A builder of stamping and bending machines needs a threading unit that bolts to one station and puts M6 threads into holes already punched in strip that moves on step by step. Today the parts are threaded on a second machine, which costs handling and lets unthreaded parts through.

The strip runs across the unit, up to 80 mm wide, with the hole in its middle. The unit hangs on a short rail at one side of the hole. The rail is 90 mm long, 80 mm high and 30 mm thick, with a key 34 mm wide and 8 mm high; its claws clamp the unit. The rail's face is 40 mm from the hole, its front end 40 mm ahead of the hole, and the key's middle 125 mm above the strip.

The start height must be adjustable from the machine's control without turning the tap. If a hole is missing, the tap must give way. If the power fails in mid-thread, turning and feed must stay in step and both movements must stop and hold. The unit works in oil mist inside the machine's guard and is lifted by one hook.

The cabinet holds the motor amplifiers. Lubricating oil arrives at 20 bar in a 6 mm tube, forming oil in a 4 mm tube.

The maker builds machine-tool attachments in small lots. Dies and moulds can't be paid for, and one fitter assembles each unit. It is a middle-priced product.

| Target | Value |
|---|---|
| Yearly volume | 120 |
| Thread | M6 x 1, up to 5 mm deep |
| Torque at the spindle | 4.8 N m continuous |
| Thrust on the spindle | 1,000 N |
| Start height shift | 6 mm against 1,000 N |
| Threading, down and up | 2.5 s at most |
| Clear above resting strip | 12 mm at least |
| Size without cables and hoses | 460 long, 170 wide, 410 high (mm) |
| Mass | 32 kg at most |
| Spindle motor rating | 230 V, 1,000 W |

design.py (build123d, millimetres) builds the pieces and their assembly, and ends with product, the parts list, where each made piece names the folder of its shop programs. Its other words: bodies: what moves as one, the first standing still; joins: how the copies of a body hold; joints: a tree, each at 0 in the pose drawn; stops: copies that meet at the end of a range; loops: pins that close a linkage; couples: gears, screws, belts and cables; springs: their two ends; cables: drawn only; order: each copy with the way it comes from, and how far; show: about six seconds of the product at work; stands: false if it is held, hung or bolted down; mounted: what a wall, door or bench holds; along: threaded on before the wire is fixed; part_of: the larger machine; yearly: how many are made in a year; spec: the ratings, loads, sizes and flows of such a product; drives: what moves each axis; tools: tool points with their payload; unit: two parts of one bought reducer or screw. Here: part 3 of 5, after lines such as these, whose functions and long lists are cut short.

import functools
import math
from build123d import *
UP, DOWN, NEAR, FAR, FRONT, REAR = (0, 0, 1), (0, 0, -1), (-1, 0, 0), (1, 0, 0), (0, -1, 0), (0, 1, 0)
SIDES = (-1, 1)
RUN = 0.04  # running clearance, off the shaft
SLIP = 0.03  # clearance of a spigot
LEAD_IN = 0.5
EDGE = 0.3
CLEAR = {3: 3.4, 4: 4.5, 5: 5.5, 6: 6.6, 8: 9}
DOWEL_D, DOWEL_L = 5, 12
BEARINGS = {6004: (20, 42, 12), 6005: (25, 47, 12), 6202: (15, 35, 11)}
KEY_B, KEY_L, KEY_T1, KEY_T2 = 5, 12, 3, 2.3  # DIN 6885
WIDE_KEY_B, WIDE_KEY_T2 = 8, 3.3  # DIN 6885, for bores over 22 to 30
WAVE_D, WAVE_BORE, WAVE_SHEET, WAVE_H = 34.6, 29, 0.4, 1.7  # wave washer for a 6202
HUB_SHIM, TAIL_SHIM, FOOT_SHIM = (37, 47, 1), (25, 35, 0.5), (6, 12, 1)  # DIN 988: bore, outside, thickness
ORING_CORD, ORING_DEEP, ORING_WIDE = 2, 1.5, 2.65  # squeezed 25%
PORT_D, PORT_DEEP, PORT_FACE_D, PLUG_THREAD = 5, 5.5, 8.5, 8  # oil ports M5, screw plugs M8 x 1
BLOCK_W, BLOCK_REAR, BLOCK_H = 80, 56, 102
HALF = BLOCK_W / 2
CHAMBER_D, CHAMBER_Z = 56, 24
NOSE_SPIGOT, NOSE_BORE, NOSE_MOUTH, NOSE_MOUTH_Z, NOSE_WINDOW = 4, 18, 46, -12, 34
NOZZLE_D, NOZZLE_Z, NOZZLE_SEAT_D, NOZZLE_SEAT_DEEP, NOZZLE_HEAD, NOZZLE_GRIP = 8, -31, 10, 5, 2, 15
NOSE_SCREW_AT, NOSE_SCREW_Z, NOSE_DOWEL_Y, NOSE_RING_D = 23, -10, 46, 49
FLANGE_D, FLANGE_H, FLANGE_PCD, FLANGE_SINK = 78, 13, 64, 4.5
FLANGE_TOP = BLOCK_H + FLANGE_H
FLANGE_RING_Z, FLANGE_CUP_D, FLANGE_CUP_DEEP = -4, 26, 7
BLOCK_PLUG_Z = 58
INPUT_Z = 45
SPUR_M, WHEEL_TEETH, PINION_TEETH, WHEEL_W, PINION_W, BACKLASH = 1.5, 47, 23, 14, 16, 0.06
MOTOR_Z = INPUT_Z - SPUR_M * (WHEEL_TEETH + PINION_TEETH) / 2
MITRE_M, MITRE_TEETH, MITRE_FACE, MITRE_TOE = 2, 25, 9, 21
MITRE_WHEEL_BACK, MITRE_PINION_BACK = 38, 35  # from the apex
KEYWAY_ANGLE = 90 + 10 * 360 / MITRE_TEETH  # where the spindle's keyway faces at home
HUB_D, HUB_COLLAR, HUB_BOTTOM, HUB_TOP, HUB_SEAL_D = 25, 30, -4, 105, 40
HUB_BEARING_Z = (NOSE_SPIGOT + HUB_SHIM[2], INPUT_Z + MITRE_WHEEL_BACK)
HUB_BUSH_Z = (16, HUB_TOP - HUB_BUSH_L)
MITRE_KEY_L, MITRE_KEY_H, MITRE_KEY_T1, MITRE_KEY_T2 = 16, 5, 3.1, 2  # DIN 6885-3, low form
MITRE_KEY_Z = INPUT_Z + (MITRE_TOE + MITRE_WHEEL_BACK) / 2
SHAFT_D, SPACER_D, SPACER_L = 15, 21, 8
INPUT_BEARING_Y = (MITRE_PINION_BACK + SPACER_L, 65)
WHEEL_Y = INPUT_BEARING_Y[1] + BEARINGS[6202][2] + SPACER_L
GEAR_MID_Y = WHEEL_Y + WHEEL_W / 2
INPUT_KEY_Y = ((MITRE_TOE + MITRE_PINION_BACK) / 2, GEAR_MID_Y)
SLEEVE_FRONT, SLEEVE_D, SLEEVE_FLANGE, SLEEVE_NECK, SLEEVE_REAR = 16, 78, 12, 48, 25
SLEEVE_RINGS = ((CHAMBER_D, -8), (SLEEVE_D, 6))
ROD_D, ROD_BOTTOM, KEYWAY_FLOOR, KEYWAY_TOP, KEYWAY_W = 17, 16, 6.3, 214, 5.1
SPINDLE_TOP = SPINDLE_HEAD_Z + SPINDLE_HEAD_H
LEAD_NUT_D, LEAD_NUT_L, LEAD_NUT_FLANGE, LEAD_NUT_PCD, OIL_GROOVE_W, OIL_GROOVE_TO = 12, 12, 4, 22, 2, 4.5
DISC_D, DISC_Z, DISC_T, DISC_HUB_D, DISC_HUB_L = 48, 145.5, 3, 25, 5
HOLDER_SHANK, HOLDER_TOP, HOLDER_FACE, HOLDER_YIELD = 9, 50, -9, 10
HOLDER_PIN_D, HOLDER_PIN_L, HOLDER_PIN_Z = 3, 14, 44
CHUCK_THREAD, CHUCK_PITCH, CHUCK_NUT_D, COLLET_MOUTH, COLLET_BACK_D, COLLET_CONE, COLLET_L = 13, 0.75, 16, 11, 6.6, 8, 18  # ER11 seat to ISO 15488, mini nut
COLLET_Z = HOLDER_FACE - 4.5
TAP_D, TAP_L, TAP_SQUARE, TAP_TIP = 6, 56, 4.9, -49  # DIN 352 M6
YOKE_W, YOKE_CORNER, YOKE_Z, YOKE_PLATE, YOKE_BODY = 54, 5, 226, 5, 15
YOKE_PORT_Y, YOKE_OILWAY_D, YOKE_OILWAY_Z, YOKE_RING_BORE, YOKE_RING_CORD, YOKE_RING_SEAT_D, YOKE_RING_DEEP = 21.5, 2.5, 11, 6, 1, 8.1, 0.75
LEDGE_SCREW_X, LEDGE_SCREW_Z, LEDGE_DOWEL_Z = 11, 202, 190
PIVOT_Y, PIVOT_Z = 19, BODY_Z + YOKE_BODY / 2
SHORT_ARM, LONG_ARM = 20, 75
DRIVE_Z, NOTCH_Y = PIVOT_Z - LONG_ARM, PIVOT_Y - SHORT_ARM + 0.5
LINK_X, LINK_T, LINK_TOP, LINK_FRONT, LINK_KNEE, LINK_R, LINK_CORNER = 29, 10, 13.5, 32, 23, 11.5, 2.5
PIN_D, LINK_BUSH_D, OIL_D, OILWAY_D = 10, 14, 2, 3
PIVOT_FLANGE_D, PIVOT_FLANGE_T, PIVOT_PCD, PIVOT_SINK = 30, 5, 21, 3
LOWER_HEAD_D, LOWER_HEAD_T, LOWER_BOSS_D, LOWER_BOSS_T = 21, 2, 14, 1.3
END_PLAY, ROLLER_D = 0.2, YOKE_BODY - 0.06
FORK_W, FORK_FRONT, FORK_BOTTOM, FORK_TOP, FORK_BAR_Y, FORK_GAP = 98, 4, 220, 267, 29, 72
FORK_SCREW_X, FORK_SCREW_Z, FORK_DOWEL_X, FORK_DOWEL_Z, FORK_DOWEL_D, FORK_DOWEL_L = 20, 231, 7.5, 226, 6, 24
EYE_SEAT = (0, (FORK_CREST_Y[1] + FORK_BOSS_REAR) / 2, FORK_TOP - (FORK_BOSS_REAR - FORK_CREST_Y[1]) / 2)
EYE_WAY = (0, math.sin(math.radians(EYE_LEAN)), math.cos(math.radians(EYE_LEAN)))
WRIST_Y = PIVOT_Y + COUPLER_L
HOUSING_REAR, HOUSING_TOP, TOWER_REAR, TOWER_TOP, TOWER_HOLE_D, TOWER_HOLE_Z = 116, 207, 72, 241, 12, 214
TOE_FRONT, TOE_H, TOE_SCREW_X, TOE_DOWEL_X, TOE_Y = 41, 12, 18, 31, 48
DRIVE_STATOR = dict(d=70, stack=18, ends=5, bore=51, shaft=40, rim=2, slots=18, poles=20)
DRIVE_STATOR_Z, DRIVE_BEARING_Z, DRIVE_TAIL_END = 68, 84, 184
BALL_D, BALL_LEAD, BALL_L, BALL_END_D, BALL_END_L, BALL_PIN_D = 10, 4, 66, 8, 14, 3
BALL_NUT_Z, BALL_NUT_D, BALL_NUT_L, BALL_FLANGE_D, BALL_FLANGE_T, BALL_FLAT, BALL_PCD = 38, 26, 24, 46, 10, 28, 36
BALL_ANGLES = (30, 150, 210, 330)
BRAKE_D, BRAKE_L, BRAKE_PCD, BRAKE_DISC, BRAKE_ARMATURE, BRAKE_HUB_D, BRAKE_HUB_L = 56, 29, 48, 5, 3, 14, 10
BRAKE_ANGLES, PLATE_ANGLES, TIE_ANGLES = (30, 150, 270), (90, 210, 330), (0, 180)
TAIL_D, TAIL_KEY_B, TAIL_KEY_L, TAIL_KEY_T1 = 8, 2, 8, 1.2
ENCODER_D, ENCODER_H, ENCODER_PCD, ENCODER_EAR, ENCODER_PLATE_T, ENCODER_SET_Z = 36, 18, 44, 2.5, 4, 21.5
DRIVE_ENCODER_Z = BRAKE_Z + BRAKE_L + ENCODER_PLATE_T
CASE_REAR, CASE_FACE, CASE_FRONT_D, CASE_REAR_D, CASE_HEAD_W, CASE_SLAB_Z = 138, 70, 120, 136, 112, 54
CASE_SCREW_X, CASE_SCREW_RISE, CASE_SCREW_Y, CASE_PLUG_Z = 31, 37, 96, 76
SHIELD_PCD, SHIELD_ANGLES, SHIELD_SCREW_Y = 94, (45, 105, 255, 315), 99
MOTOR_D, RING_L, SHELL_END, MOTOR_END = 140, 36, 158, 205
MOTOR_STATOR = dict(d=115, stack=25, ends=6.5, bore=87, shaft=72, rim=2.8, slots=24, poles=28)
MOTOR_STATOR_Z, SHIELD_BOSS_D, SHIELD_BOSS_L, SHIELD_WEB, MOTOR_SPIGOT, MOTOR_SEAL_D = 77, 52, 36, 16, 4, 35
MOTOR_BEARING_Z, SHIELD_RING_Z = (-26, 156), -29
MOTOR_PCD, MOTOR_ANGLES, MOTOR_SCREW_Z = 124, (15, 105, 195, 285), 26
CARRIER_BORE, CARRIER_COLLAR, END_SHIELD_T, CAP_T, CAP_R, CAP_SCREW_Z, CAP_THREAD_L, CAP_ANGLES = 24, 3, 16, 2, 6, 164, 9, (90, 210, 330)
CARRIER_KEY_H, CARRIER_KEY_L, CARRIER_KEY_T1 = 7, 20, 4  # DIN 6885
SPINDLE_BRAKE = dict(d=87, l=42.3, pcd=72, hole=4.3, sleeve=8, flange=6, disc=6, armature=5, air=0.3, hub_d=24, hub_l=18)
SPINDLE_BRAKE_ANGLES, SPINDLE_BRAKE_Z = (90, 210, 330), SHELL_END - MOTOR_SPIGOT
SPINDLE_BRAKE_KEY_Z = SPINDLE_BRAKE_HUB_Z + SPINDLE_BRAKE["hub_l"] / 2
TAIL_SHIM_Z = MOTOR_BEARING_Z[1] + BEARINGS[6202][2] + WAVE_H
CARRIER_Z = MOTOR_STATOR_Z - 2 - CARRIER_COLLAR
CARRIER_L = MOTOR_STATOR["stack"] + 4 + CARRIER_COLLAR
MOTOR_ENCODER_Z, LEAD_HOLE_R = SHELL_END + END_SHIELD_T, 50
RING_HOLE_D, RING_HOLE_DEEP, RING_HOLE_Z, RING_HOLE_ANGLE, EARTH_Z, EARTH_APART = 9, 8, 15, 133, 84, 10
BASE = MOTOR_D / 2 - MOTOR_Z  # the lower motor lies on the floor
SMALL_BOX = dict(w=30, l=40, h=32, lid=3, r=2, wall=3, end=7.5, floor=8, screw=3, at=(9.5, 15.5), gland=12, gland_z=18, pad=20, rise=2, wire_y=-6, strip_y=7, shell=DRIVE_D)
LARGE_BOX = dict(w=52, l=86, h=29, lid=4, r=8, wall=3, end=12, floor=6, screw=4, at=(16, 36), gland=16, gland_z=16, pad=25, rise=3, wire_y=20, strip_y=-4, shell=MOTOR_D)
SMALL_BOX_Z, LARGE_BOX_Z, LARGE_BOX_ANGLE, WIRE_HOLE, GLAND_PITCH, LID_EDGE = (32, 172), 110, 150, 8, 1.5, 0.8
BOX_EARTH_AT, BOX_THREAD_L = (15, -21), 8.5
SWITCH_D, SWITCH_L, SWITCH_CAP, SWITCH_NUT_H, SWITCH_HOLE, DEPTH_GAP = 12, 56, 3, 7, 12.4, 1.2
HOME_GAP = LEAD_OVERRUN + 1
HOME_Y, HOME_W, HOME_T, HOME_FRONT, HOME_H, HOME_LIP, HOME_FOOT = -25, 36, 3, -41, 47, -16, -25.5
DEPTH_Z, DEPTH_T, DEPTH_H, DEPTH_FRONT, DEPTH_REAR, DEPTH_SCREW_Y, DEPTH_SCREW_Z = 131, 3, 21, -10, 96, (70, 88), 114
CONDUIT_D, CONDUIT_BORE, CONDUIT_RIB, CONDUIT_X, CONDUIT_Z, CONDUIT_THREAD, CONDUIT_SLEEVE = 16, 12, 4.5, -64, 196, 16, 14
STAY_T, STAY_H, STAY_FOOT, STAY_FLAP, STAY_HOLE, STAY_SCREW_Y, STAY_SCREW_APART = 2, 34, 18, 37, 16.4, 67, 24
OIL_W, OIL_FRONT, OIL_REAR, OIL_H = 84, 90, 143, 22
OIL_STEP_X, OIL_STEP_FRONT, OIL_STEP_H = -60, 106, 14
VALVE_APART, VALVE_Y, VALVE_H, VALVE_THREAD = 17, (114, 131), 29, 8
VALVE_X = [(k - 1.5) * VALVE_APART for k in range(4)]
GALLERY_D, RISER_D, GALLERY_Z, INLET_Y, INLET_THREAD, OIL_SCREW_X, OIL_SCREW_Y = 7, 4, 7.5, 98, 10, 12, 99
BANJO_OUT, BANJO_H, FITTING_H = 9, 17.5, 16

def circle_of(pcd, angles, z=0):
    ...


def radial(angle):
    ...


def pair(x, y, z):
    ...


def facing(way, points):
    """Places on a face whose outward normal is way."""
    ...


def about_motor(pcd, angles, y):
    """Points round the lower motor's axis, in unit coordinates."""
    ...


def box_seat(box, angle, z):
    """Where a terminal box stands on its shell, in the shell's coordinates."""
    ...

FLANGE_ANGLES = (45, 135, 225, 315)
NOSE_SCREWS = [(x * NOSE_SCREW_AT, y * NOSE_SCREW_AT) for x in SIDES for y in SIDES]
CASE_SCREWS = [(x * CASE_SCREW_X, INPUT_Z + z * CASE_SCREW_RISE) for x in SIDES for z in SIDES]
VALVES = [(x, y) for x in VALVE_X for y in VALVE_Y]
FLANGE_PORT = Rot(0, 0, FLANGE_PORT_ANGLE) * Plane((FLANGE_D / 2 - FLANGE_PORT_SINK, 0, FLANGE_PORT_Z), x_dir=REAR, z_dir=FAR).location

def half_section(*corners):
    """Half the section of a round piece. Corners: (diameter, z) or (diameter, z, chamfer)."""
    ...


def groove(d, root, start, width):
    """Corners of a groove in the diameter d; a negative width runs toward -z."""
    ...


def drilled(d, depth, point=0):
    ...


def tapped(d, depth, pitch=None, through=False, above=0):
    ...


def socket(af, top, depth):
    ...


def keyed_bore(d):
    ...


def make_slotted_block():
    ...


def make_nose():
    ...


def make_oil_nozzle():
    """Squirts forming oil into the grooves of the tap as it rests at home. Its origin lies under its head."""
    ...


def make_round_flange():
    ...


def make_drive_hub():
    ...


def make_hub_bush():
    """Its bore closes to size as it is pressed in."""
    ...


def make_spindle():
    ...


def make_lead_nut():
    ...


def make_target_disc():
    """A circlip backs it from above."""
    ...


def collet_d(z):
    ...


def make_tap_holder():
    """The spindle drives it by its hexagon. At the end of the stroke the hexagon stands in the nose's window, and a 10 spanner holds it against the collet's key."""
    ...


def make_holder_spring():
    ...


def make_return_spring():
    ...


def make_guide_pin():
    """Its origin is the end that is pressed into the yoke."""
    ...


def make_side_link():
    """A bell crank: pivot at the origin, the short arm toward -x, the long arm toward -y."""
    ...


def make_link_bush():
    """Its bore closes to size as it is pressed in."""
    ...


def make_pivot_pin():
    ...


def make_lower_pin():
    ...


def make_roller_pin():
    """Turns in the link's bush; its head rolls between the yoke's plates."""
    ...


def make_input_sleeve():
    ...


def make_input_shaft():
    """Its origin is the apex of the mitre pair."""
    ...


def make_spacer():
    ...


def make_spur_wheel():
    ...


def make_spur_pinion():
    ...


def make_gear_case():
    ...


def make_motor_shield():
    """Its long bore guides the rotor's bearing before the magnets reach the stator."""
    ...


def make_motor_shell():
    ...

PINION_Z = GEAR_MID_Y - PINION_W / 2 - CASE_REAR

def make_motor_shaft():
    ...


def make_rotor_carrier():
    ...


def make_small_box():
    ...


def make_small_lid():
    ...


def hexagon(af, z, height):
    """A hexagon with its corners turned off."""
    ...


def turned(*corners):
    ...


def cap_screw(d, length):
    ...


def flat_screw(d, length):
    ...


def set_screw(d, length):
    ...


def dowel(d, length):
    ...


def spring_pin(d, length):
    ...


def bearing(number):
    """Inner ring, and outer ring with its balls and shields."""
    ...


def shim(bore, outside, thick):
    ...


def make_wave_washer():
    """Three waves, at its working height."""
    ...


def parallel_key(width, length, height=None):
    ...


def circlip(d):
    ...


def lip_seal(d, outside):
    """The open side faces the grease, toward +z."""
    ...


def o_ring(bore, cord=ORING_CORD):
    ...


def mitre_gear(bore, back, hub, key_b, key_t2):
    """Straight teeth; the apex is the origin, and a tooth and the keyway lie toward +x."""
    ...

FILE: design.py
def motor_set(size):
    """Stack, windings and rotor of a frameless motor; the stack stands on z = 0."""
    stack, ends, outer, inner, air = size["stack"], size["ends"], size["d"] - 2 * size["rim"], size["bore"] + 2.6, 0.6
    with BuildPart() as iron:
        revolve(half_section((size["bore"], 0), (size["d"], 0, EDGE), (size["d"], stack, EDGE), (size["bore"], stack)), Axis.Z)
        with PolarLocations(size["bore"] / 2, size["slots"]):
            Box(2.4, 1.2, 4 * stack, mode=Mode.SUBTRACT)
    with BuildPart() as copper:
        for z, way in ((0, -1), (stack, 1)):
            revolve(half_section((inner, z), (outer, z), (outer, z + way * ends, 0.3 * ends), (inner, z + way * ends, 0.3 * ends)), Axis.Z)
    with BuildPart() as magnets:
        revolve(half_section((size["shaft"], -2, EDGE), (size["bore"] - 2 * air, -2), (size["bore"] - 2 * air, stack + 2), (size["shaft"], stack + 2, EDGE)), Axis.Z)
        with PolarLocations(size["bore"] / 2 - air, size["poles"]):
            Box(5, 0.5, 4 * stack, mode=Mode.SUBTRACT)
    return iron.part, copper.part, magnets.part


def make_ball_screw():
    with BuildPart() as screw:
        revolve(half_section((0, -BALL_END_L), (BALL_END_D - SLIP, -BALL_END_L, LEAD_IN), (BALL_END_D - SLIP, 0), (BALL_D, 0), (BALL_D, BALL_L, LEAD_IN), (0, BALL_L)), Axis.Z)
        with Locations(*facing(REAR, [(0, BALL_END_D / 2, -BALL_END_L / 2)])):
            drilled(BALL_PIN_D, BALL_END_D)
    return screw.part


def make_ball_nut():
    bore = BALL_D + 0.4
    with BuildPart() as nut:
        revolve(half_section((bore, -BALL_FLANGE_T), (BALL_FLANGE_D, -BALL_FLANGE_T), (BALL_FLANGE_D, 0), (BALL_NUT_D - SLIP, 0), (BALL_NUT_D - SLIP, BALL_NUT_L, 0.8), (bore, BALL_NUT_L)), Axis.Z)
        Box(2 * BALL_FLANGE_D, BALL_FLAT, 4 * BALL_NUT_L, mode=Mode.INTERSECT)
        with Locations(*circle_of(BALL_PCD, BALL_ANGLES)):
            drilled(CLEAR[4], BALL_FLANGE_T)
    return nut.part


def brake_set():
    """Coil body with its armature, and the friction rotor; the leads leave at +y."""
    with BuildPart() as body:
        revolve(half_section((BRAKE_HUB_D + 1, BRAKE_DISC), (BRAKE_D - 1, BRAKE_DISC), (BRAKE_D - 1, BRAKE_DISC + BRAKE_ARMATURE), (BRAKE_D, BRAKE_DISC + BRAKE_ARMATURE),
                             (BRAKE_D, BRAKE_L, LEAD_IN), (BRAKE_HUB_D + 1, BRAKE_L)), Axis.Z)
        with Locations(*circle_of(BRAKE_PCD, BRAKE_ANGLES)):
            Cylinder(2.75, BRAKE_DISC, align=(Align.CENTER, Align.CENTER, Align.MIN))
        with Locations(*circle_of(BRAKE_PCD, BRAKE_ANGLES, BRAKE_L)):
            drilled(3.2, BRAKE_L)
    with BuildPart() as rotor:
        disc = BRAKE_PCD - 7.5
        revolve(half_section((TAIL_D, 0), (disc, 0), (disc, BRAKE_DISC), (BRAKE_HUB_D, BRAKE_DISC), (BRAKE_HUB_D, BRAKE_HUB_L), (TAIL_D, BRAKE_HUB_L)), Axis.Z)
        Box(TAIL_D / 2 + 1, TAIL_KEY_B, 4 * BRAKE_HUB_L, align=(Align.MIN, Align.CENTER, Align.CENTER), mode=Mode.SUBTRACT)
    return body.part, rotor.part


def spindle_brake_set():
    """Friction flange, armature and coil body, and the friction rotor with its hub. They lie toward -z of the face that carries them; the brake is drawn released."""
    size = SPINDLE_BRAKE
    d, bore, flange, disc = size["d"], size["hub_d"] + 1, -size["flange"], -size["flange"] - size["disc"]
    armature, hub = disc - size["armature"], flange - size["hub_l"]
    with BuildPart() as body:
        revolve(half_section(*groove(bore, d, 0, flange)), Axis.Z)
        with Locations(*circle_of(size["pcd"], SPINDLE_BRAKE_ANGLES, flange)):
            Cylinder(size["sleeve"] / 2, size["disc"], align=(Align.CENTER, Align.CENTER, Align.MAX))
        revolve(half_section((bore, disc), (d - 1, disc), (d - 1, armature), (d, armature), (d, -size["l"], 0.9), (bore, -size["l"])), Axis.Z)
        with Locations(*circle_of(size["pcd"], SPINDLE_BRAKE_ANGLES)):
            drilled(size["hole"], size["l"])
    with BuildPart() as rotor:
        lining = groove(size["hub_d"], size["pcd"] - size["sleeve"] - 2, flange - size["air"] / 2, size["air"] - size["disc"])
        revolve(half_section((SHAFT_D, flange), (size["hub_d"], flange), *lining, (size["hub_d"], hub), (SHAFT_D, hub)), Axis.Z)
        extrude(keyed_bore(SHAFT_D), hub, mode=Mode.SUBTRACT)
    return body.part, rotor.part


def encoder_housing(pcd):
    with BuildPart() as housing:
        with BuildSketch():
            SlotCenterToCenter(pcd, 8)
        extrude(amount=ENCODER_EAR)
        revolve(half_section((0, 0), (ENCODER_D, 0), (ENCODER_D, ENCODER_H, 1.5), (0, ENCODER_H)), Axis.Z)
        with Locations((0, 0, ENCODER_H)):
            drilled(TAIL_D + 4.2, ENCODER_H)
        with Locations(*circle_of(pcd, TIE_ANGLES, ENCODER_EAR)):
            drilled(CLEAR[3], ENCODER_EAR)
    return housing.part


def make_encoder_hub():
    with BuildPart() as hub:
        revolve(half_section((TAIL_D, 1), (TAIL_D + 4, 1), (TAIL_D + 4, ENCODER_H + 0.5), (2 * TAIL_D, ENCODER_H + 0.5), (2 * TAIL_D, ENCODER_H + 6.5, EDGE), (TAIL_D, ENCODER_H + 6.5)), Axis.Z)
        with Locations(*facing(FAR, [(TAIL_D, 0, ENCODER_SET_Z)])):
            tapped(3, TAIL_D, through=True)
    return hub.part

def make_collet():
    """ER11 tapping collet; a square socket in its back drives the tap."""
    crown, back = HOLDER_FACE - 2, COLLET_Z + COLLET_L - 1
    with BuildPart() as collet:
        revolve(half_section((0, COLLET_Z), (8.5, COLLET_Z), (collet_d(crown), crown), (collet_d(back), back), (0, back)), Axis.Z)
        with Locations(*facing(DOWN, [(0, 0, COLLET_Z)])):
            drilled(TAP_D - RUN, TAP_TIP + TAP_L - 8 - COLLET_Z)
        extrude(tap_square(COLLET_Z), COLLET_L, mode=Mode.SUBTRACT)
        for z, angle in ((COLLET_Z, 0), (back, 45)):  # slit from both ends
            with Locations((0, 0, z)), PolarLocations(0, 2, start_angle=angle, angular_range=180):
                Box(2 * COLLET_MOUTH, 0.4, 1.5 * COLLET_L, mode=Mode.SUBTRACT)
    return collet.part


def tap_square(z):
    with BuildSketch(Plane.XY.offset(z), mode=Mode.PRIVATE) as square:
        Rectangle(TAP_SQUARE, TAP_SQUARE)
        Circle(TAP_D / 2, mode=Mode.INTERSECT)
    return square.sketch


def make_collet_nut():
    crown, face = HOLDER_FACE - 2, COLLET_Z - 1.5
    with BuildPart() as nut:
        revolve(half_section((8.5, face), (CHUCK_NUT_D, face, LEAD_IN), (CHUCK_NUT_D, face + 12, EDGE), (CHUCK_THREAD, face + 12), (CHUCK_THREAD, crown), (collet_d(crown), crown), (8.5, COLLET_Z)), Axis.Z)
        with Locations((0, 0, face)), PolarLocations(CHUCK_NUT_D / 2, 6):  # for the face key
            Box(3.6, 2.5, 5, mode=Mode.SUBTRACT)
    return nut.part


def make_tap():
    square = TAP_TIP + TAP_L - 8
    with BuildPart() as tap:
        revolve(half_section((0, TAP_TIP), (4.4, TAP_TIP), (TAP_D, TAP_TIP + 3), (TAP_D, TAP_TIP + 17), (4.6, TAP_TIP + 18), (4.6, TAP_TIP + 26), (TAP_D, TAP_TIP + 27), (TAP_D, square), (0, square)), Axis.Z)
        extrude(tap_square(square), 8)
        with Locations((0, 0, TAP_TIP)), PolarLocations(TAP_D / 2, 4):  # oil grooves of a forming tap
            Box(1.6, 0.9, 38, mode=Mode.SUBTRACT)
    return tap.part


def thin_nut(d, af, height):
    with BuildPart() as nut:
        add(hexagon(af, 0, height))
        with Locations((0, 0, height)):
            drilled(d, height)
    return nut.part


def switch_set():
    """Threaded barrel, with the sensing face at z = 0, and the cap with its lamp."""
    top = SWITCH_L - SWITCH_CAP
    with BuildPart() as cap:
        revolve(half_section((0, top), (SWITCH_D - 0.6, top), (SWITCH_D - 0.6, SWITCH_L, 0.8), (0, SWITCH_L)), Axis.Z)
        with Locations((-4, 0, SWITCH_L - 0.6)):
            Sphere(1.4)
    return turned((0, 0), (SWITCH_D, 0, LEAD_IN), (SWITCH_D, top - 6), (SWITCH_D - 0.6, top - 5.5), (SWITCH_D - 0.6, top), (0, top)), cap.part


def make_switch_nut():
    with BuildPart() as nut:
        Cylinder(9.8, 3, align=(Align.CENTER, Align.CENTER, Align.MIN))
        with PolarLocations(9.8, 36):  # knurl
            Box(0.6, 0.6, 8, rotation=(0, 0, 45), mode=Mode.SUBTRACT)
        add(hexagon(16, 2, SWITCH_NUT_H - 2))
        with Locations((0, 0, SWITCH_NUT_H)):
            drilled(SWITCH_D, SWITCH_NUT_H)
    return nut.part


def make_banjo():
    """The stud points to -z, the tube's socket to +y."""
    with BuildPart() as banjo:
        revolve(half_section((0, -4), (PORT_D, -4, EDGE), (PORT_D, 0), (8, 0), (8, 1.5), (9.6, 1.5, EDGE), (9.6, 13.5, LEAD_IN), (7.5, 13.5), (7.5, 15, LEAD_IN), (0, 15)), Axis.Z)
        with Locations(*facing(REAR, [(0, 0, BANJO_OUT)])):
            Cylinder(4.4, BANJO_H - 2, align=(Align.CENTER, Align.CENTER, Align.MIN))
        with Locations(*facing(REAR, [(0, BANJO_H - 2, BANJO_OUT)])):
            drilled(4.1, 9)
            drilled(OIL_D + 0.5, BANJO_H - 0.5)
        with Locations(*facing(DOWN, [(0, 0, -4)])):
            drilled(OIL_D, BANJO_OUT + 4)
        socket(3, 15, 2)
    return banjo.part


def make_release_collar():
    return turned((4.1, 0), (7, 0), (7, 0.8), (9.4, 0.8), (9.4, 2, EDGE), (4.1, 2))


def make_straight_fitting():
    top = FITTING_H - 2
    with BuildPart() as fitting:
        revolve(half_section((OIL_D, -4), (PORT_D, -4, EDGE), (PORT_D, 0), (9, 0, EDGE), (9, top, EDGE), (4.1, top), (4.1, 4), (OIL_D, 4)), Axis.Z)
        socket(2.5, 4, 4)
    return fitting.part


def make_metering_valve():
    with BuildPart() as valve:
        revolve(half_section((0, -6), (VALVE_THREAD, -6, LEAD_IN), (VALVE_THREAD, 0), (9.6, 0), (9.6, 9), (7, 9), (7, 18), (0, 18)), Axis.Z)
        add([hexagon(10, 8, 6), hexagon(10, 17, VALVE_H - 17)])
        with Locations((0, 0, VALVE_H)):
            drilled(4.1, 10)
            drilled(OIL_D, VALVE_H + 6)
    return valve.part


def hex_fitting(thread, stud, af, height, bore, tube=0):
    with BuildPart() as fitting:
        revolve(half_section((0, -stud), (thread, -stud, LEAD_IN), (thread, 0), (af, 0), (af, 1), (0, 1)), Axis.Z)
        add(hexagon(af, 1, height - 1))
        if bore:
            with Locations((0, 0, height)):
                drilled(tube + 0.1, height - 3)
                drilled(bore, height + stud)
    return fitting.part


def gland(thread, stud, af, height, cable):
    with BuildPart() as body:
        revolve(half_section((0, -stud), (thread, -stud, 0.7), (thread, 0), (thread - 1, 0), (thread - 1, 6), (0.96 * af, 6), (0.96 * af, height, 0.15 * af), (0, height)), Axis.Z)
        add([hexagon(af, 0, 4), hexagon(af, 5, 0.4 * height)])
        with Locations((0, 0, height)):
            drilled(cable + 0.2, height + stud)
    return body.part


def lead_bush(d, length):
    return turned((d, -length, EDGE), (d, 0), (d + 2, 0), (d + 2, 1, EDGE), (d - 1.2, 1), (d - 1.2, -length))


def terminal_block(poles, pitch, width, height, second):
    """Spring terminals along x on both sides of the fixing screw; one wire enters each from the front, and the second from the rear or the top."""
    places = [(k - (poles - 1) / 2) * pitch + math.copysign(2, k - (poles - 1) / 2) for k in range(poles)]
    with BuildPart() as block:
        Box(poles * pitch + 6, width, height, align=(Align.CENTER, Align.CENTER, Align.MIN))
        with Locations((0, 0, height)):
            drilled(CLEAR[3], height)
        for way in (FRONT, second):
            rows = [(side * width / 4, height) for side in SIDES] if way == UP else [(way[1] * width / 2, z) for z in (0.3 * height, 0.75 * height)]
            with Locations(*facing(way, [(x, y, z) for x in places for y, z in rows])):
                drilled(0.7 * pitch, width / 4)
    return block.part


LUG_D, LUG_HOLE, LUG_T, LUG_NECK, LUG_BARREL_D, LUG_BARREL_L, LUG_SLEEVE_D, LUG_SLEEVE_L, TOOTH_WASHER_T = 8, 4.3, 0.75, 7, 3.3, 4.8, 4.3, 10, 0.8


def ring_terminal():
    """The ring with its crimp barrel, toward +x, and the sleeve."""
    across = lambda x: Plane((x, 0, LUG_BARREL_D / 2), z_dir=FAR)
    with BuildPart() as lug:
        with BuildSketch():
            Circle(LUG_D / 2)
            Rectangle(LUG_NECK - 0.2, 0.85 * LUG_BARREL_D, align=(Align.MIN, Align.CENTER))
            Circle(LUG_HOLE / 2, mode=Mode.SUBTRACT)
        extrude(amount=LUG_T)
        with BuildSketch(across(LUG_NECK - 0.8)):
            Circle(LUG_BARREL_D / 2)
            Circle(LUG_BARREL_D / 2 - LUG_T, mode=Mode.SUBTRACT)
        extrude(amount=LUG_BARREL_L)
    with BuildPart() as sleeve:
        with BuildSketch(across(LUG_NECK)):
            Circle(LUG_SLEEVE_D / 2)
            Circle(LUG_BARREL_D / 2 + SLIP, mode=Mode.SUBTRACT)
        extrude(amount=LUG_SLEEVE_L)
    return lug.part, sleeve.part


def make_tooth_washer():
    with BuildPart() as washer:
        revolve(half_section(*groove(LUG_HOLE, LUG_D, 0, TOOTH_WASHER_T)), Axis.Z)
        with PolarLocations(LUG_D / 2, 11):
            Box(1.6, 0.3, 4 * TOOTH_WASHER_T, mode=Mode.SUBTRACT)
    return washer.part


# The conduit's middle line, from its fitting to the plug, in unit coordinates
CONDUIT_START, CONDUIT_CUFF = (CONDUIT_X, BLOCK_REAR + STAY_T + CONDUIT_SLEEVE, CONDUIT_Z), 10
CONDUIT_PATH = [CONDUIT_START, (-66, 90, 188), (-84, 105, 171), (-101, 113, 155), (-118, 120, 139), (-136, 126, 121), (-150, 129, 100), (-159, 128, 76), (-162, 127, 50), (-158, 128, 24),
                (-144, 132, 2), (-125, 143, -7), (-113, 160, -2), (-116, 176, 11), (-130, 184, 21), (-151, 183, 24), (-176, 183, 18), (-202, 190, 2), (-226, 206, -26), (-246, 230, -54), (-256, 262, -62.5)]
CONDUIT_END_WAY, PLUG_D, PLUG_L, PLUG_ENTRY_X, PLUG_ENTRY_D = REAR, 30, 48, 14, 7.7


@functools.cache
def conduit_line():
    return Edge.make_spline([Vector(p) - Vector(CONDUIT_START) for p in CONDUIT_PATH], tangents=[Vector(REAR), Vector(CONDUIT_END_WAY)], scale=False)


def conduit_planes(steps):
    """Cross sections at even steps along the conduit."""
    line, across, planes = conduit_line(), Vector(FAR), []
    for k in range(steps + 1):
        way = line.tangent_at(k / steps)
        across = (across - way * across.dot(way)).normalized()
        planes.append(Plane(line.position_at(k / steps), x_dir=across, z_dir=way))
    return planes


def make_conduit():
    """Its origin is where it leaves its fitting."""
    steps = 2 * round(conduit_line().length / CONDUIT_RIB)
    planes = conduit_planes(steps)
    ring = lambda plane, d: Wire.make_circle(d / 2, plane)
    outer = [ring(plane, CONDUIT_D - 2.4 * (k % 2 == 0)) for k, plane in enumerate(planes)]
    cuffs = [[plane.offset(way * reach) for reach in (0.5, CONDUIT_CUFF)] for plane, way in ((planes[0], -1), (planes[-1], 1))]
    inner = [ring(plane, CONDUIT_BORE) for plane in (cuffs[0][1], *planes[:-1:4], planes[-1], cuffs[1][1])]
    ends = [[rim, *[ring(plane, CONDUIT_D) for plane in cuff]] for rim, cuff in zip((outer[0], outer[-1]), cuffs)]
    ribs = [Shell.make_loft(outer[k:k + 3]) for k in range(0, steps, 2)]
    skins = [Shell.make_loft(rings, ruled=True) for rings in (inner, *ends)]
    return Solid(Shell([face for skin in ribs + skins for face in skin.faces()] + [Face(end[-1], [bore]) for end, bore in zip(ends, (inner[0], inner[-1]))])).fix()


def make_conduit_fitting():
    with BuildPart() as fitting:
        revolve(half_section((0, -9), (CONDUIT_THREAD, -9, 0.7), (CONDUIT_THREAD, 0), (18, 0), (18, CONDUIT_SLEEVE, 0.8), (0, CONDUIT_SLEEVE)), Axis.Z)
        add(hexagon(19, 0, 6))
        with Locations((0, 0, CONDUIT_SLEEVE)):
            drilled(CONDUIT_D - RUN, CONDUIT_CUFF)
            drilled(CONDUIT_BORE, 2 * CONDUIT_SLEEVE)
    return fitting.part


def make_harness_plug():
    """Round, keyed, 28 poles; the hybrid cable has an entry of its own beside the conduit."""
    with BuildPart() as plug:
        revolve(half_section((0, 20), (CONDUIT_BORE, 20), (CONDUIT_BORE, CONDUIT_CUFF), (CONDUIT_D - RUN, CONDUIT_CUFF), (CONDUIT_D - RUN, 0), (19, 0, 1), (19, 10), (25, 16), (25, 28), (PLUG_D, 28, 1), (PLUG_D, PLUG_L - 4, 1), (23, PLUG_L - 4), (23, PLUG_L), (21, PLUG_L), (21, PLUG_L - 10), (0, PLUG_L - 10)), Axis.Z)
        with Locations((0, 10.2, PLUG_L - 6)):
            Box(2, 2, 8)
        with Locations((PLUG_ENTRY_X, 0, 0)):
            Cylinder(PLUG_ENTRY_D / 2 + 2, 24, align=(Align.CENTER, Align.CENTER, Align.MIN))
            Cylinder(PLUG_ENTRY_D / 2, 20, align=(Align.CENTER, Align.CENTER, Align.MIN), mode=Mode.SUBTRACT)
        with Locations((0, 0, 20)):
            Box(PLUG_ENTRY_X, PLUG_ENTRY_D - 2, PLUG_ENTRY_D, align=(Align.MIN, Align.CENTER, Align.MAX), mode=Mode.SUBTRACT)
    return plug.part


def make_marker_sleeve():
    with BuildPart() as sleeve:
        with BuildSketch():
            Circle(3.3)
            with Locations((5, 0)):
                RectangleRounded(5, 4, 0.8)
                Rectangle(3.2, 2.8, mode=Mode.SUBTRACT)
            Circle(2.6, mode=Mode.SUBTRACT)
        extrude(amount=15, both=True)
    return sleeve.part


def cable_tie(d, other, apart):
    """Round a cable at the origin and another that lies along +x."""
    with BuildPart() as tie:
        for grown, mode in ((1, Mode.ADD), (0, Mode.SUBTRACT)):
            turn = math.acos((d - other) / 2 / apart)
            with BuildSketch():
                Circle(d / 2 + grown)
                with Locations((apart, 0)):
                    Circle(other / 2 + grown)
                Polygon(*[(x + (size / 2 + grown) * math.cos(turn), way * (size / 2 + grown) * math.sin(turn)) for x, size, way in ((0, d, -1), (apart, other, -1), (apart, other, 1), (0, d, 1))], align=None)
                with Locations((apart / 2, (d + other) / 4 + 2.4)):
                    RectangleRounded(4.6, 4, 0.8, mode=Mode.ADD if grown else Mode.PRIVATE)
            extrude(amount=1.8, both=True, mode=mode)
    return tie.part


# ---- Places

UNIT = Pos(0, 0, BASE)


def rearward(y, z):
    """z runs to the rear, x down, y to the near side."""
    return UNIT * Plane((0, y, z), x_dir=DOWN, z_dir=REAR).location


def outward(side, x, y, z):
    """z runs out of a side, y up."""
    return UNIT * Plane((side * x, y, z), x_dir=(0, side, 0), z_dir=(side, 0, 0)).location


def on(frame, way, points):
    return [frame * place for place in facing(way, points)]


def round_about(frame, d, angles, z):
    return [frame * place for angle in angles for place in facing(radial(angle), circle_of(d, [angle], z))]


def key_place(frame, floor, z):
    return frame * Plane((floor, 0, z), x_dir=UP, z_dir=FAR).location


FLIP = Rot(180, 0, 0)
ARM = UNIT * Plane(EYE_SEAT, x_dir=FAR, z_dir=EYE_WAY).location
TURN = UNIT * Rot(0, 0, KEYWAY_ANGLE)
INPUT, MOTOR, DRIVE = rearward(0, INPUT_Z), rearward(CASE_REAR, MOTOR_Z), rearward(HOUSING_REAR, DRIVE_Z)
MOTOR_SET, DRIVE_SET = MOTOR * Pos(0, 0, MOTOR_STATOR_Z), DRIVE * Pos(0, 0, DRIVE_STATOR_Z) * FLIP
ENCODERS = [(MOTOR * Pos(0, 0, MOTOR_ENCODER_Z), ENCODER_PCD + 8), (DRIVE * Pos(0, 0, DRIVE_ENCODER_Z), ENCODER_PCD)]
LINKS = [UNIT * Plane((side * (LINK_X + LINK_T / 2), PIVOT_Y, PIVOT_Z), x_dir=REAR, z_dir=FAR).location for side in SIDES]
PIVOT_PINS = [outward(side, FORK_W / 2, PIVOT_Y, PIVOT_Z) for side in SIDES]
LOWER_PINS = [outward(side, LINK_X + LINK_T + END_PLAY, PIVOT_Y, DRIVE_Z) for side in SIDES]
NOZZLE = UNIT * Plane((0, BLOCK_REAR - NOZZLE_SEAT_DEEP, NOZZLE_Z), x_dir=UP, z_dir=REAR).location
BANJOS = ([pin * Pos(0, 0, PIVOT_FLANGE_T) for pin in PIVOT_PINS] + [pin * Pos(0, 0, LOWER_HEAD_T + LOWER_BOSS_T) for pin in LOWER_PINS]
          + [UNIT * Plane((0, YOKE_PORT_Y, YOKE_Z), x_dir=NEAR, z_dir=DOWN).location, UNIT * Pos(0, 0, BLOCK_H) * FLANGE_PORT, NOZZLE * Pos(0, 0, NOZZLE_HEAD)])
FITTINGS = [link * facing(REAR, [(-SHORT_ARM, LINK_TOP, 0)])[0] for link in LINKS]
COLLARS = [banjo * facing(REAR, [(0, BANJO_H - 2, BANJO_OUT)])[0] for banjo in BANJOS]
STRAIGHT_COLLARS = [fitting * Pos(0, 0, FITTING_H - 2) for fitting in FITTINGS]
GREASE_PLUGS = on(UNIT, FAR, [(HALF, 0, BLOCK_PLUG_Z)]) + on(UNIT, REAR, [(0, CASE_REAR, CASE_PLUG_Z)])
OIL = UNIT * Pos(0, 0, HOUSING_TOP)
INLET = on(OIL, NEAR, [(-OIL_W / 2, INLET_Y, GALLERY_Z)])[0]
GALLERY_PLUGS = (on(OIL, NEAR, [(OIL_STEP_X, y, GALLERY_Z) for y in VALVE_Y]) + on(OIL, FAR, [(OIL_W / 2, y, GALLERY_Z) for y in VALVE_Y])
                 + on(OIL, REAR, [(VALVE_X[0], OIL_REAR, GALLERY_Z)]))
SMALL_SEATS = [DRIVE * box_seat(SMALL_BOX, 90, z) for z in SMALL_BOX_Z]
LARGE_SEAT = MOTOR * box_seat(LARGE_BOX, LARGE_BOX_ANGLE, LARGE_BOX_Z)
gland_place = lambda seat, box: on(seat, FRONT, [(0, -box["l"] / 2 - box["rise"], box["gland_z"])])[0]
SWITCHES = [UNIT * Pos(0, HOME_Y, DISC_Z + DISC_T + HOME_GAP), UNIT * Plane((-DISC_D / 2 - DEPTH_GAP, 0, DEPTH_Z), x_dir=REAR, z_dir=NEAR).location]
HOME_TOP = FLANGE_TOP + HOME_H
SWITCH_NUTS = (on(UNIT, UP, [(0, HOME_Y, HOME_TOP)]) + on(UNIT, DOWN, [(0, HOME_Y, HOME_TOP - HOME_T)])
               + on(UNIT, NEAR, [(-HALF - DEPTH_T, 0, DEPTH_Z)]) + on(UNIT, FAR, [(-HALF, 0, DEPTH_Z)]))
PLUG = UNIT * Plane(CONDUIT_PATH[-1], x_dir=(-2, 0, 1), z_dir=CONDUIT_END_WAY).location
EARTH_LUG = LARGE_SEAT * Pos(*BOX_EARTH_AT, LARGE_BOX["floor"] + TOOTH_WASHER_T) * Rot(0, 0, 180)

# Screws and pins: diameter, length
CAP_SCREWS = {
    "Nose screw": (5, 20), "Flange screw": (4, 20), "Home bracket screw": (3, 12), "Case screw": (6, 55), "Shield screw": (5, 50), "Shell screw": (5, 20), "End shield screw": (5, 30),
    "Cap screw": (4, 10), "Earth screw": (4, 6), "Spindle encoder screw": (3, 8), "Approach encoder screw": (3, 6), "Toe screw": (6, 25), "Foot screw": (6, 20), "Drive screw": (4, 40),
    "Ball nut screw": (4, 16), "Brake screw": (3, 40), "Ledge screw": (6, 20), "Yoke screw": (5, 25), "Fork screw": (8, 30), "Pivot screw": (3, 8),
    "Distributor screw": (6, 25), "Depth bracket screw": (5, 12), "Stay screw": (4, 8), "Small terminal screw": (3, 25), "Large terminal screw": (3, 16), "Box earth screw": (4, 14),
    "Spindle brake screw": (4, 50), "Arm screw": (6, 25)}
FLAT_SCREWS = {"Lead nut screw": (3, 8), "Bottom plate screw": (5, 16), "Brake plate screw": (4, 16), "Small lid screw": (3, 40), "Large lid screw": (4, 40)}
SET_SCREWS = {"Disc set screw": (3, 6), "Coupler set screw": (4, 6), "Encoder set screw": (3, 4), "Yoke plug": (3, 3), "Lead screw plug": (4, 4)}
PINS = {"Dowel": (DOWEL_D, DOWEL_L), "Fork dowel": (FORK_DOWEL_D, FORK_DOWEL_L)}
FASTENERS = [("ISO4762 M", cap_screw, CAP_SCREWS), ("ISO10642 M", flat_screw, FLAT_SCREWS), ("ISO4026 M", set_screw, SET_SCREWS), ("ISO2338 ", dowel, PINS)]
SMALL_TERMINALS, LARGE_TERMINALS = (4, 3, 8, 13, UP), (8, 4, 14, 12, REAR)  # poles, pitch, width, height, second entry
SMALL_GLAND, LARGE_GLAND = (12, 9, 14, 19, 5), (16, 15, 18, 21, 7.5)  # thread, its length, spanner, height, cable
INLET_H, TIE_L, BALL_PIN_L = 12, 140, 16
SCREW_PLUG = (PLUG_THREAD, 6, 12, 5, 0)  # thread, its length, spanner, height, bore


# ---- Cables and tubes


def seen(frame, *points):
    return [(frame * Pos(point)).position for point in points]


def along(frame, *heights):
    return seen(frame, *[(0, 0, z) for z in heights])


def way_at(points, k):
    """The direction of a smooth line through the points, at one of them."""
    before, after = points[k] - points[max(k - 1, 0)], points[min(k + 1, len(points) - 1)] - points[k]
    if not before.length or not after.length:
        return (before + after).normalized()
    return (before.normalized() * after.length + after.normalized() * before.length).normalized()


def into_fitting(x, z):
    """A cable's sheath ends inside the conduit's fitting."""
    return seen(UNIT, *[(CONDUIT_X + x * CORE_OFF, y, CONDUIT_Z + z * CORE_OFF) for y in (BLOCK_REAR - 8, BLOCK_REAR, BLOCK_REAR + STAY_T)])


def through_conduit(x, z):
    """Its cores run on along the conduit to the plug."""
    cores = [plane.from_local_coords((x * CORE_OFF, -z * CORE_OFF)) + Vector(CONDUIT_START) for plane in conduit_planes(40)]
    return into_fitting(x, z)[-1:] + seen(UNIT, *cores, cores[-1] + Vector(CONDUIT_END_WAY) * 20)


def beside_conduit(near):
    """The nearest point on the conduit's middle line, and where a cable that is tied to it lies on that side."""
    start = Vector(CONDUIT_START)
    middle = conduit_line().closest_points(Vector(near) - start)[0] + start
    return seen(UNIT, middle, middle + (Vector(near) - middle).normalized() * TIED_APART)


def out_of_box(seat, box, block, gland_h):
    wall = -box["l"] / 2 - box["rise"]
    return seen(seat, *[(0, y, box["gland_z"]) for y in (box["strip_y"] - block[2] / 2, wall + 6, wall - gland_h + 4, wall - gland_h)])


TUBE_D, FEED_D, CABLE_D, HYBRID_D, LEAD_WIRE, SIGNAL_D, CORE_OFF, TIED_APART = 4, 6, 4.8, 7.5, 1.6, 3, 2.4, 12
OIL_TUBES = [  # fitting, its body, the way between, valve
    (COLLARS[2], "coupler", [(-52, 19, 196), (-55, 25, 214), (-56, 42, 233), (-53, 58, 253), (-45, 75, 272), (-34, 94, 279), (-27, 110, 272)], 0),
    (COLLARS[0], "frame", [(-62, 24, 267), (-59, 35, 273), (-43, 63, 274), (-27, 90, 277), (-13, 108, 274)], 2),
    (STRAIGHT_COLLARS[0], "near link", [(-34, 4, 278), (-34, 17, 282), (-29, 46, 275), (-29, 84, 268), (-24, 108, 280), (-20, 123, 280), (-22, 132, 270)], 1),  # slack for the link's swing
    (STRAIGHT_COLLARS[1], "far link", [(36, 4, 278), (44, 23, 281), (55, 52, 271), (56, 80, 268), (44, 102, 275), (30, 112, 270)], 6),  # slack for the link's swing
    (COLLARS[1], "frame", [(65, 27, 268), (71, 50, 267), (69, 82, 260), (62, 106, 265), (48, 126, 278), (24, 140, 287), (-1, 134, 278)], 3),
    (COLLARS[3], "coupler", [(53, 21, 197), (56, 38, 218), (58, 66, 236), (58, 92, 254), (60, 112, 277), (52, 127, 289), (37, 133, 287), (28, 132, 274)], 7),
    (COLLARS[4], "yoke", [(0, 56, 215.5), (0, 70, 214.5), (2, 80, 219), (5, 85, 232), (7, 86, 252), (8, 90, 266), (8.5, 101, 271), (8.5, 111, 266)], 4),
    (COLLARS[5], "frame", [(45, 22, 139), (45, 42, 143), (45, 80, 158), (47, 110, 186), (52, 138, 222), (46, 149, 252), (32, 146, 273), (15, 136, 274)], 5)]
OIL_TUBES = [(along(collar, -6, 2) + seen(UNIT, *way) + along(OIL * Pos(*VALVES[k], OIL_H + VALVE_H), 0, -8), body) for collar, body, way, k in OIL_TUBES]
FEED_TUBE = along(INLET, 4, INLET_H) + seen(UNIT, (-68, 101, 212), (-86, 111, 202), (-112, 123, 183), (-141, 136, 159), (-166, 149, 128), (-183, 158, 86), (-186, 161, 48), (-175, 172, 8),
                                            (-160, 204, -12), (-165, 245, -45), (-190, 290, -72))
TAP_OIL_TUBE = along(COLLARS[6], -6, 2) + seen(UNIT, (44, 62, -32), (63, 68, -38), (74, 88, -51), (76, 125, -67), (76, 190, -75), (76, 290, -75.5))
HOME_CABLE = along(SWITCHES[0], SWITCH_L - 1, SWITCH_L + 1) + seen(
    UNIT, (-2, -34, 222), (-4, -44, 237), (-5, -47, 257), (-5, -43, 274), (-3, -29, 285), (-1, -10, 289), (1, 13, 291), (0, 31, 300), (-9, 42, 308), (-25, 45, 308), (-38, 42, 301), (-51, 37, 289),
    (-62, 35, 276), (-69, 33, 259), (-72, 30, 238), (-72, 28, 217), (-69, 35, 202)) + into_fitting(-1, 1)
DEPTH_CABLE = along(SWITCHES[1], SWITCH_L - 1, SWITCH_L + 1) + seen(
    UNIT, (-92, 0, 123), (-96, 2, 104), (-98, 8, 73), (-96, 18, 44), (-89, 33, 31), (-81, 47, 42), (-73, 57, 69), (-66, 60, 112), (-67, 48, 150), (-69, 35, 174), (-68, 37, 188)) + into_fitting(-1, -1)
APPROACH_CABLE = out_of_box(SMALL_SEATS[0], SMALL_BOX, SMALL_TERMINALS, SMALL_GLAND[3]) + seen(
    UNIT, (-65, 94, 156), (-69, 91, 137), (-65, 78, 124), (-62, 61, 131), (-61, 48, 151), (-63, 34, 176), (-63, 37, 191)) + into_fitting(1, -1)
BRAKE_CABLE = out_of_box(SMALL_SEATS[1], SMALL_BOX, SMALL_TERMINALS, SMALL_GLAND[3]) + seen(
    UNIT, (-59, 230, 158), (-50, 205, 143), (-46, 160, 140), (-46, 110, 146), (-50, 75, 160), (-68, 50, 172), (-75, 30, 183), (-69, 26, 196), (-62, 37, 200)) + into_fitting(1, 1)
ALONG_CONDUIT = [beside_conduit(point) for point in (
    (-81, 97, 160), (-101, 102, 147), (-124, 108, 130), (-145, 112, 106), (-155, 114, 76), (-153, 114, 44), (-140, 120, 18), (-126, 127, 7), (-108, 143, 3), (-103, 163, 12), (-112, 180, 28),
    (-130, 185, 34), (-149, 183, 37), (-181, 182, 31), (-210, 188, 12), (-235, 203, -18), (-256, 227, -47))]
HYBRID_CABLE = out_of_box(LARGE_SEAT, LARGE_BOX, LARGE_TERMINALS, LARGE_GLAND[3]) + seen(
    UNIT, (-49, 162, 73), (-61, 141, 83), (-63, 112, 92), (-61, 84, 99), (-55, 58, 103), (-50, 46, 125), (-48, 53, 150), (-50, 69, 169), (-63, 86, 171)) + [point for _, point in ALONG_CONDUIT] + seen(PLUG, (PLUG_ENTRY_X, 0, 4), (PLUG_ENTRY_X, 0, 18))
PHASES = (-1, 0, 1)
from_above = lambda x, y: [(x, y - 8, 24), (x, y - 3.5, 27.5), (x, y, 24), (x, y, 20)]  # into a top entry of a small terminal block
LEADS = [  # diameter, colour, frame and way of the wires inside
    *[(LEAD_WIRE, colour, LARGE_SEAT, [(2.2 * k, -1.5, -20), (2.2 * k, 8, -20), (2.2 * k, 17, -11), (2.2 * k, 17, 7), (4 * k + 4, 10, 15), (4 * k + 8, 2, 15)]) for k, colour in zip(PHASES, ("brown", "black", "grey"))],
    (LEAD_WIRE, "green", EARTH_LUG, [(LUG_NECK + 1, 0, LUG_BARREL_D / 2), (LUG_NECK + LUG_SLEEVE_L + 2, 0, LUG_BARREL_D / 2), (25, -3, 2.5), (27, -8, 2.8), (27, -11, 2.8)]),
    *[(LEAD_WIRE, "white", LARGE_SEAT, [(5 + 2 * k, -1.5, -20), (5 + 2 * k, 8, -20), (3 + 2 * k, 20, -11), (3 + 2 * k, 20, 7), (12 + 4 * k, 12, 10), (12 + 4 * k, 2, 9.6)]) for k in (0, 1)],
    (SIGNAL_D, "black", LARGE_SEAT, [(-6, 73, -53.5), (-11, 74, -39), (-17.1, 66, -23), (-17.1, 42, -23), (-10, 30, -20), (-1, 24, -13), (-1, 24, 6), (-5, 14, 15), (-8, 2, 15)]),
    *[(LEAD_WIRE, colour, LARGE_SEAT, [(k - 1, 19.5, -26.5), (k - 2, 20, -21), (k - 4.5, 20, -13), (k - 4.5, 20, 7), (2 * k - 13, 13, 10), (2 * k - 14, 2, 9.6)]) for k, colour in zip(SIDES, ("red", "blue"))],
    *[(LEAD_WIRE, colour, SMALL_SEATS[0], [(2 * k, 13, -13.5), (2 * k, 0, -14), (1.7 * k, -7.3, -9), (1.7 * k, -7.5, -6), (1.7 * k, -7.5, 9), (6 + 1.7 * k, -6, 16), *from_above(x, y)])
      for k, colour, (x, y) in zip(PHASES, ("brown", "black", "grey"), ((3.5, 5), (6.5, 5), (6.5, 9)))],
    (SIGNAL_D, "black", SMALL_SEATS[0], [(-5, 13, -14), (-4, 0, -15), (0, -3.9, -10), (0, -4.2, 8), (-6, -4, 16), *from_above(-6.5, 5)]),
    *[(LEAD_WIRE, colour, SMALL_SEATS[1], [(k * 1.2, -26, -15), (k * 1.2, -22, -11.5), (k * 1.2, -13, -11.5), (k * 1.2, -7.8, -7), (k * 1.2, -7.8, 8), (5.5 + k, -6, 16), *from_above(5 + 1.5 * k, 5)])
      for k, colour in zip(SIDES, ("red", "blue"))],
    (SIGNAL_D, "black", SMALL_SEATS[1], [(0, -4.5, -25), (0, -4.5, -10), (0, -4.5, 8), (-6, -4, 16), *from_above(-6.5, 5)])]


def cable(d, finish, points, start="frame"):
    """Its first two points are fast to the body start."""
    rounded = lambda v, digits: [round(a, digits) for a in v]
    return {"d": d, "finish": finish, "through": [[start if k < 2 else "frame", rounded(p, 1), rounded(way_at(points, k), 3)] for k, p in enumerate(points)]}


def on_cable(points, k, toward):
    way = way_at(points, k)
    return Plane(points[k], x_dir=Vector(toward) - way * way.dot(Vector(toward)), z_dir=way).location


def on_conduit(middle, cable_at):
    way = conduit_line().tangent_at(middle - UNIT.position - Vector(CONDUIT_START))
    return Plane(middle, x_dir=cable_at - middle, z_dir=way).location


if __name__ == "__main__":
    f = {name: make(*size) for _, make, table in FASTENERS for name, size in table.items()}
    inner, outer = [{number: bearing(number)[k] for number in BEARINGS} for k in (0, 1)]
    motor_stack, motor_windings, motor_rotor = motor_set(MOTOR_STATOR)
    drive_stack, drive_windings, drive_rotor = motor_set(DRIVE_STATOR)
    brake_body, brake_rotor = brake_set()
    spindle_brake_body, spindle_brake_rotor = spindle_brake_set()
    switch_barrel, switch_cap = switch_set()
    earth_lug, earth_sleeve = ring_terminal()
    hub_bush, spacer, link, link_bush, spring, encoder_hub = make_hub_bush(), make_spacer(), make_side_link(), make_link_bush(), make_return_spring(), make_encoder_hub()
    pivot_pin, lower_pin, roller_pin, banjo, fitting, collar = make_pivot_pin(), make_lower_pin(), make_roller_pin(), make_banjo(), make_straight_fitting(), make_release_collar()
    valve, switch_nut, small_box, small_lid, key = make_metering_valve(), make_switch_nut(), make_small_box(), make_small_lid(), parallel_key(KEY_B, KEY_L)
    key_floor, input_end, drive_bearings = SHAFT_D / 2 - KEY_T1, WHEEL_Y + WHEEL_W, (DRIVE_BEARING_Z, DRIVE_BEARING_Z + BEARINGS[6004][2])
    push_rod, guide_pin, catch_l = rearward(WRIST_Y, DRIVE_Z), make_guide_pin(), SET_SCREWS["Coupler set screw"][1]
    assembly = Compound(children=[
        UNIT * make_slotted_block(),  # Slotted block-1
        UNIT * make_nose(),  # Nose-1
        *[at * f["Nose screw"] for at in on(UNIT, DOWN, [(x, y, NOSE_SCREW_Z) for x, y in NOSE_SCREWS])],  # Nose screw
        NOZZLE * make_oil_nozzle(),  # Oil nozzle-1
        *[at * f["Dowel"] for at in on(UNIT, UP, [(0, NOSE_DOWEL_Y, -DOWEL_L / 2), *pair(TOE_DOWEL_X, TOE_Y, BLOCK_H - DOWEL_L / 2)]) + on(UNIT, FRONT, pair(LEDGE_SCREW_X, BLOCK_REAR + DOWEL_L / 2, LEDGE_DOWEL_Z))],  # Dowel
        UNIT * Pos(0, 0, BLOCK_H) * make_round_flange(),  # Round flange-1
        *[at * f["Flange screw"] for at in on(UNIT, UP, circle_of(FLANGE_PCD, FLANGE_ANGLES, FLANGE_TOP - FLANGE_SINK))],  # Flange screw
        *[at * lip_seal(HUB_D, HUB_SEAL_D) for at in on(UNIT, UP, [(0, 0, HUB_BOTTOM)]) + on(UNIT, DOWN, [(0, 0, HUB_TOP - 1)])],  # Hub seal

        UNIT * Pos(0, 0, NOSE_SPIGOT) * shim(*HUB_SHIM),  # Hub shim-1
        *[UNIT * Pos(0, 0, z) * outer[6005] for z in HUB_BEARING_Z],  # Hub bearing outer ring
        *[UNIT * Pos(0, 0, z) * inner[6005] for z in HUB_BEARING_Z],  # Hub bearing inner ring
        TURN * make_drive_hub(),  # Drive hub-1
        *[TURN * Pos(0, 0, z) * hub_bush for z in HUB_BUSH_Z],  # Hub bush
        key_place(TURN, HUB_D / 2 - MITRE_KEY_T1, MITRE_KEY_Z) * parallel_key(WIDE_KEY_B, MITRE_KEY_L, MITRE_KEY_H),  # Mitre key-1
        TURN * Pos(0, 0, INPUT_Z) * mitre_gear(HUB_D, MITRE_WHEEL_BACK, 38, WIDE_KEY_B, MITRE_KEY_T2),  # Mitre wheel-1
        TURN * make_spindle(),  # Spindle-1
        TURN * Pos(0, 0, SPINDLE_TOP) * make_lead_nut(),  # Lead nut-1
        *[at * f["Lead nut screw"] for at in on(TURN, UP, circle_of(LEAD_NUT_PCD, (90, 270), SPINDLE_TOP + LEAD_NUT_FLANGE))],  # Lead nut screw
        TURN * Pos(0, 0, DISC_Z) * make_target_disc(),  # Target disc-1
        on(TURN, FAR, [(KEYWAY_FLOOR + SET_SCREWS["Disc set screw"][1], 0, DISC_Z - DISC_HUB_L / 2)])[0] * f["Disc set screw"],  # Disc set screw-1
        TURN * Pos(0, 0, DISC_Z + DISC_T) * circlip(ROD_D),  # Disc circlip-1
        on(TURN, REAR, [(0, -HOLDER_PIN_L / 2, HOLDER_PIN_Z)])[0] * spring_pin(HOLDER_PIN_D, HOLDER_PIN_L),  # Holder pin-1
        TURN * Pos(0, 0, HOLDER_TOP) * make_holder_spring(),  # Holder spring-1
        TURN * make_tap_holder(),  # Tap holder-1
        TURN * make_collet(),  # Collet-1
        TURN * make_collet_nut(),  # Collet nut-1
        TURN * make_tap(),  # Tap-1
        rearward(BLOCK_REAR, INPUT_Z) * make_input_sleeve(),  # Input sleeve-1
        *[at * o_ring(CHAMBER_D - 2 * ORING_DEEP) for at in (INPUT * Pos(0, 0, BLOCK_REAR + SLEEVE_RINGS[0][1]), UNIT * Pos(0, 0, BLOCK_H + FLANGE_RING_Z))],  # Small O-ring
        UNIT * Pos(0, 0, -ORING_DEEP / 2) * o_ring(NOSE_RING_D),  # Nose O-ring-1
        MOTOR * Pos(0, 0, SHIELD_RING_Z) * o_ring(SHIELD_BOSS_D - 2 * ORING_DEEP),  # Shield O-ring-1
        INPUT * Pos(0, 0, BLOCK_REAR + SLEEVE_RINGS[1][1]) * o_ring(SLEEVE_D - 2 * ORING_DEEP),  # Large O-ring-1
        *[INPUT * Pos(0, 0, y) * outer[6202] for y in INPUT_BEARING_Y],  # Input bearing outer ring
        *[INPUT * Pos(0, 0, y) * inner[6202] for y in INPUT_BEARING_Y],  # Input bearing inner ring
        INPUT * Pos(0, 0, WHEEL_Y - SPACER_L) * circlip(35),  # Bore circlip-1
        INPUT * make_input_shaft(),  # Input shaft-1
        *[at * spacer for at in [INPUT * Pos(0, 0, y) for y in (MITRE_PINION_BACK, WHEEL_Y - SPACER_L)] + [MOTOR * Pos(0, 0, MOTOR_BEARING_Z[1] - SPACER_L)]],  # Spacer
        *[at * key for at in [key_place(INPUT, key_floor, y) for y in INPUT_KEY_Y] + [key_place(MOTOR, key_floor, GEAR_MID_Y - CASE_REAR)]],  # Gear key
        INPUT * mitre_gear(SHAFT_D, MITRE_PINION_BACK, 32, KEY_B, KEY_T2),  # Mitre pinion-1
        INPUT * Pos(0, 0, WHEEL_Y) * make_spur_wheel(),  # Spur wheel-1
        *[at * circlip(15) for at in (INPUT * Pos(0, 0, MITRE_TOE) * FLIP, INPUT * Pos(0, 0, input_end), MOTOR * Pos(0, 0, PINION_Z) * FLIP)],  # Gear circlip
        UNIT * Pos(0, BLOCK_REAR, INPUT_Z) * make_gear_case(),  # Gear case-1
        *[at * f["Case screw"] for at in on(UNIT, REAR, [(x, CASE_SCREW_Y, z) for x, z in CASE_SCREWS])],  # Case screw
        *[at * hex_fitting(*SCREW_PLUG) for at in GREASE_PLUGS],  # Grease plug
        MOTOR * make_motor_shield(),  # Motor shield-1
        *[at * f["Shield screw"] for at in on(UNIT, FRONT, about_motor(SHIELD_PCD, SHIELD_ANGLES, SHIELD_SCREW_Y))],  # Shield screw
        MOTOR * Pos(0, 0, MOTOR_BEARING_Z[0] - 1) * FLIP * lip_seal(BEARINGS[6004][0], MOTOR_SEAL_D),  # Motor seal-1
        MOTOR * make_motor_shell(),  # Motor shell-1
        *[at * f["Shell screw"] for at in on(MOTOR, DOWN, circle_of(MOTOR_PCD, MOTOR_ANGLES, MOTOR_SCREW_Z))],  # Shell screw
        *[at * f["Earth screw"] for at in on(MOTOR, REAR, pair(EARTH_APART / 2, MOTOR_D / 2 - 1, EARTH_Z))],  # Earth screw
        MOTOR_SET * motor_stack,  # Spindle stator-1
        MOTOR_SET * motor_windings,  # Spindle windings-1
        MOTOR_SET * motor_rotor,  # Spindle rotor-1
        MOTOR * make_motor_shaft(),  # Motor shaft-1
        MOTOR * Pos(0, 0, CARRIER_Z) * make_rotor_carrier(),  # Rotor carrier-1
        key_place(MOTOR, CARRIER_BORE / 2 - CARRIER_KEY_T1, CARRIER_Z + CARRIER_L / 2) * parallel_key(WIDE_KEY_B, CARRIER_KEY_L, CARRIER_KEY_H),  # Carrier key-1
        MOTOR * Pos(0, 0, PINION_Z) * make_spur_pinion(),  # Spur pinion-1
        *[at * outer[6004] for at in [MOTOR * Pos(0, 0, MOTOR_BEARING_Z[0])] + [DRIVE * Pos(0, 0, z) for z in drive_bearings]],  # Rotor bearing outer ring
        *[at * inner[6004] for at in [MOTOR * Pos(0, 0, MOTOR_BEARING_Z[0])] + [DRIVE * Pos(0, 0, z) for z in drive_bearings]],  # Rotor bearing inner ring
        MOTOR * Pos(0, 0, MOTOR_BEARING_Z[1]) * outer[6202],  # Tail bearing outer ring-1
        MOTOR * Pos(0, 0, MOTOR_BEARING_Z[1]) * inner[6202],  # Tail bearing inner ring-1
        MOTOR * Pos(0, 0, TAIL_SHIM_Z - WAVE_H) * make_wave_washer(),  # Tail wave washer-1
        MOTOR * Pos(0, 0, TAIL_SHIM_Z) * shim(*TAIL_SHIM),  # Tail shim-1
        key_place(MOTOR, key_floor, SPINDLE_BRAKE_KEY_Z) * key,  # Spindle brake key-1
        MOTOR * Pos(0, 0, SPINDLE_BRAKE_Z) * spindle_brake_body,  # Spindle brake body-1
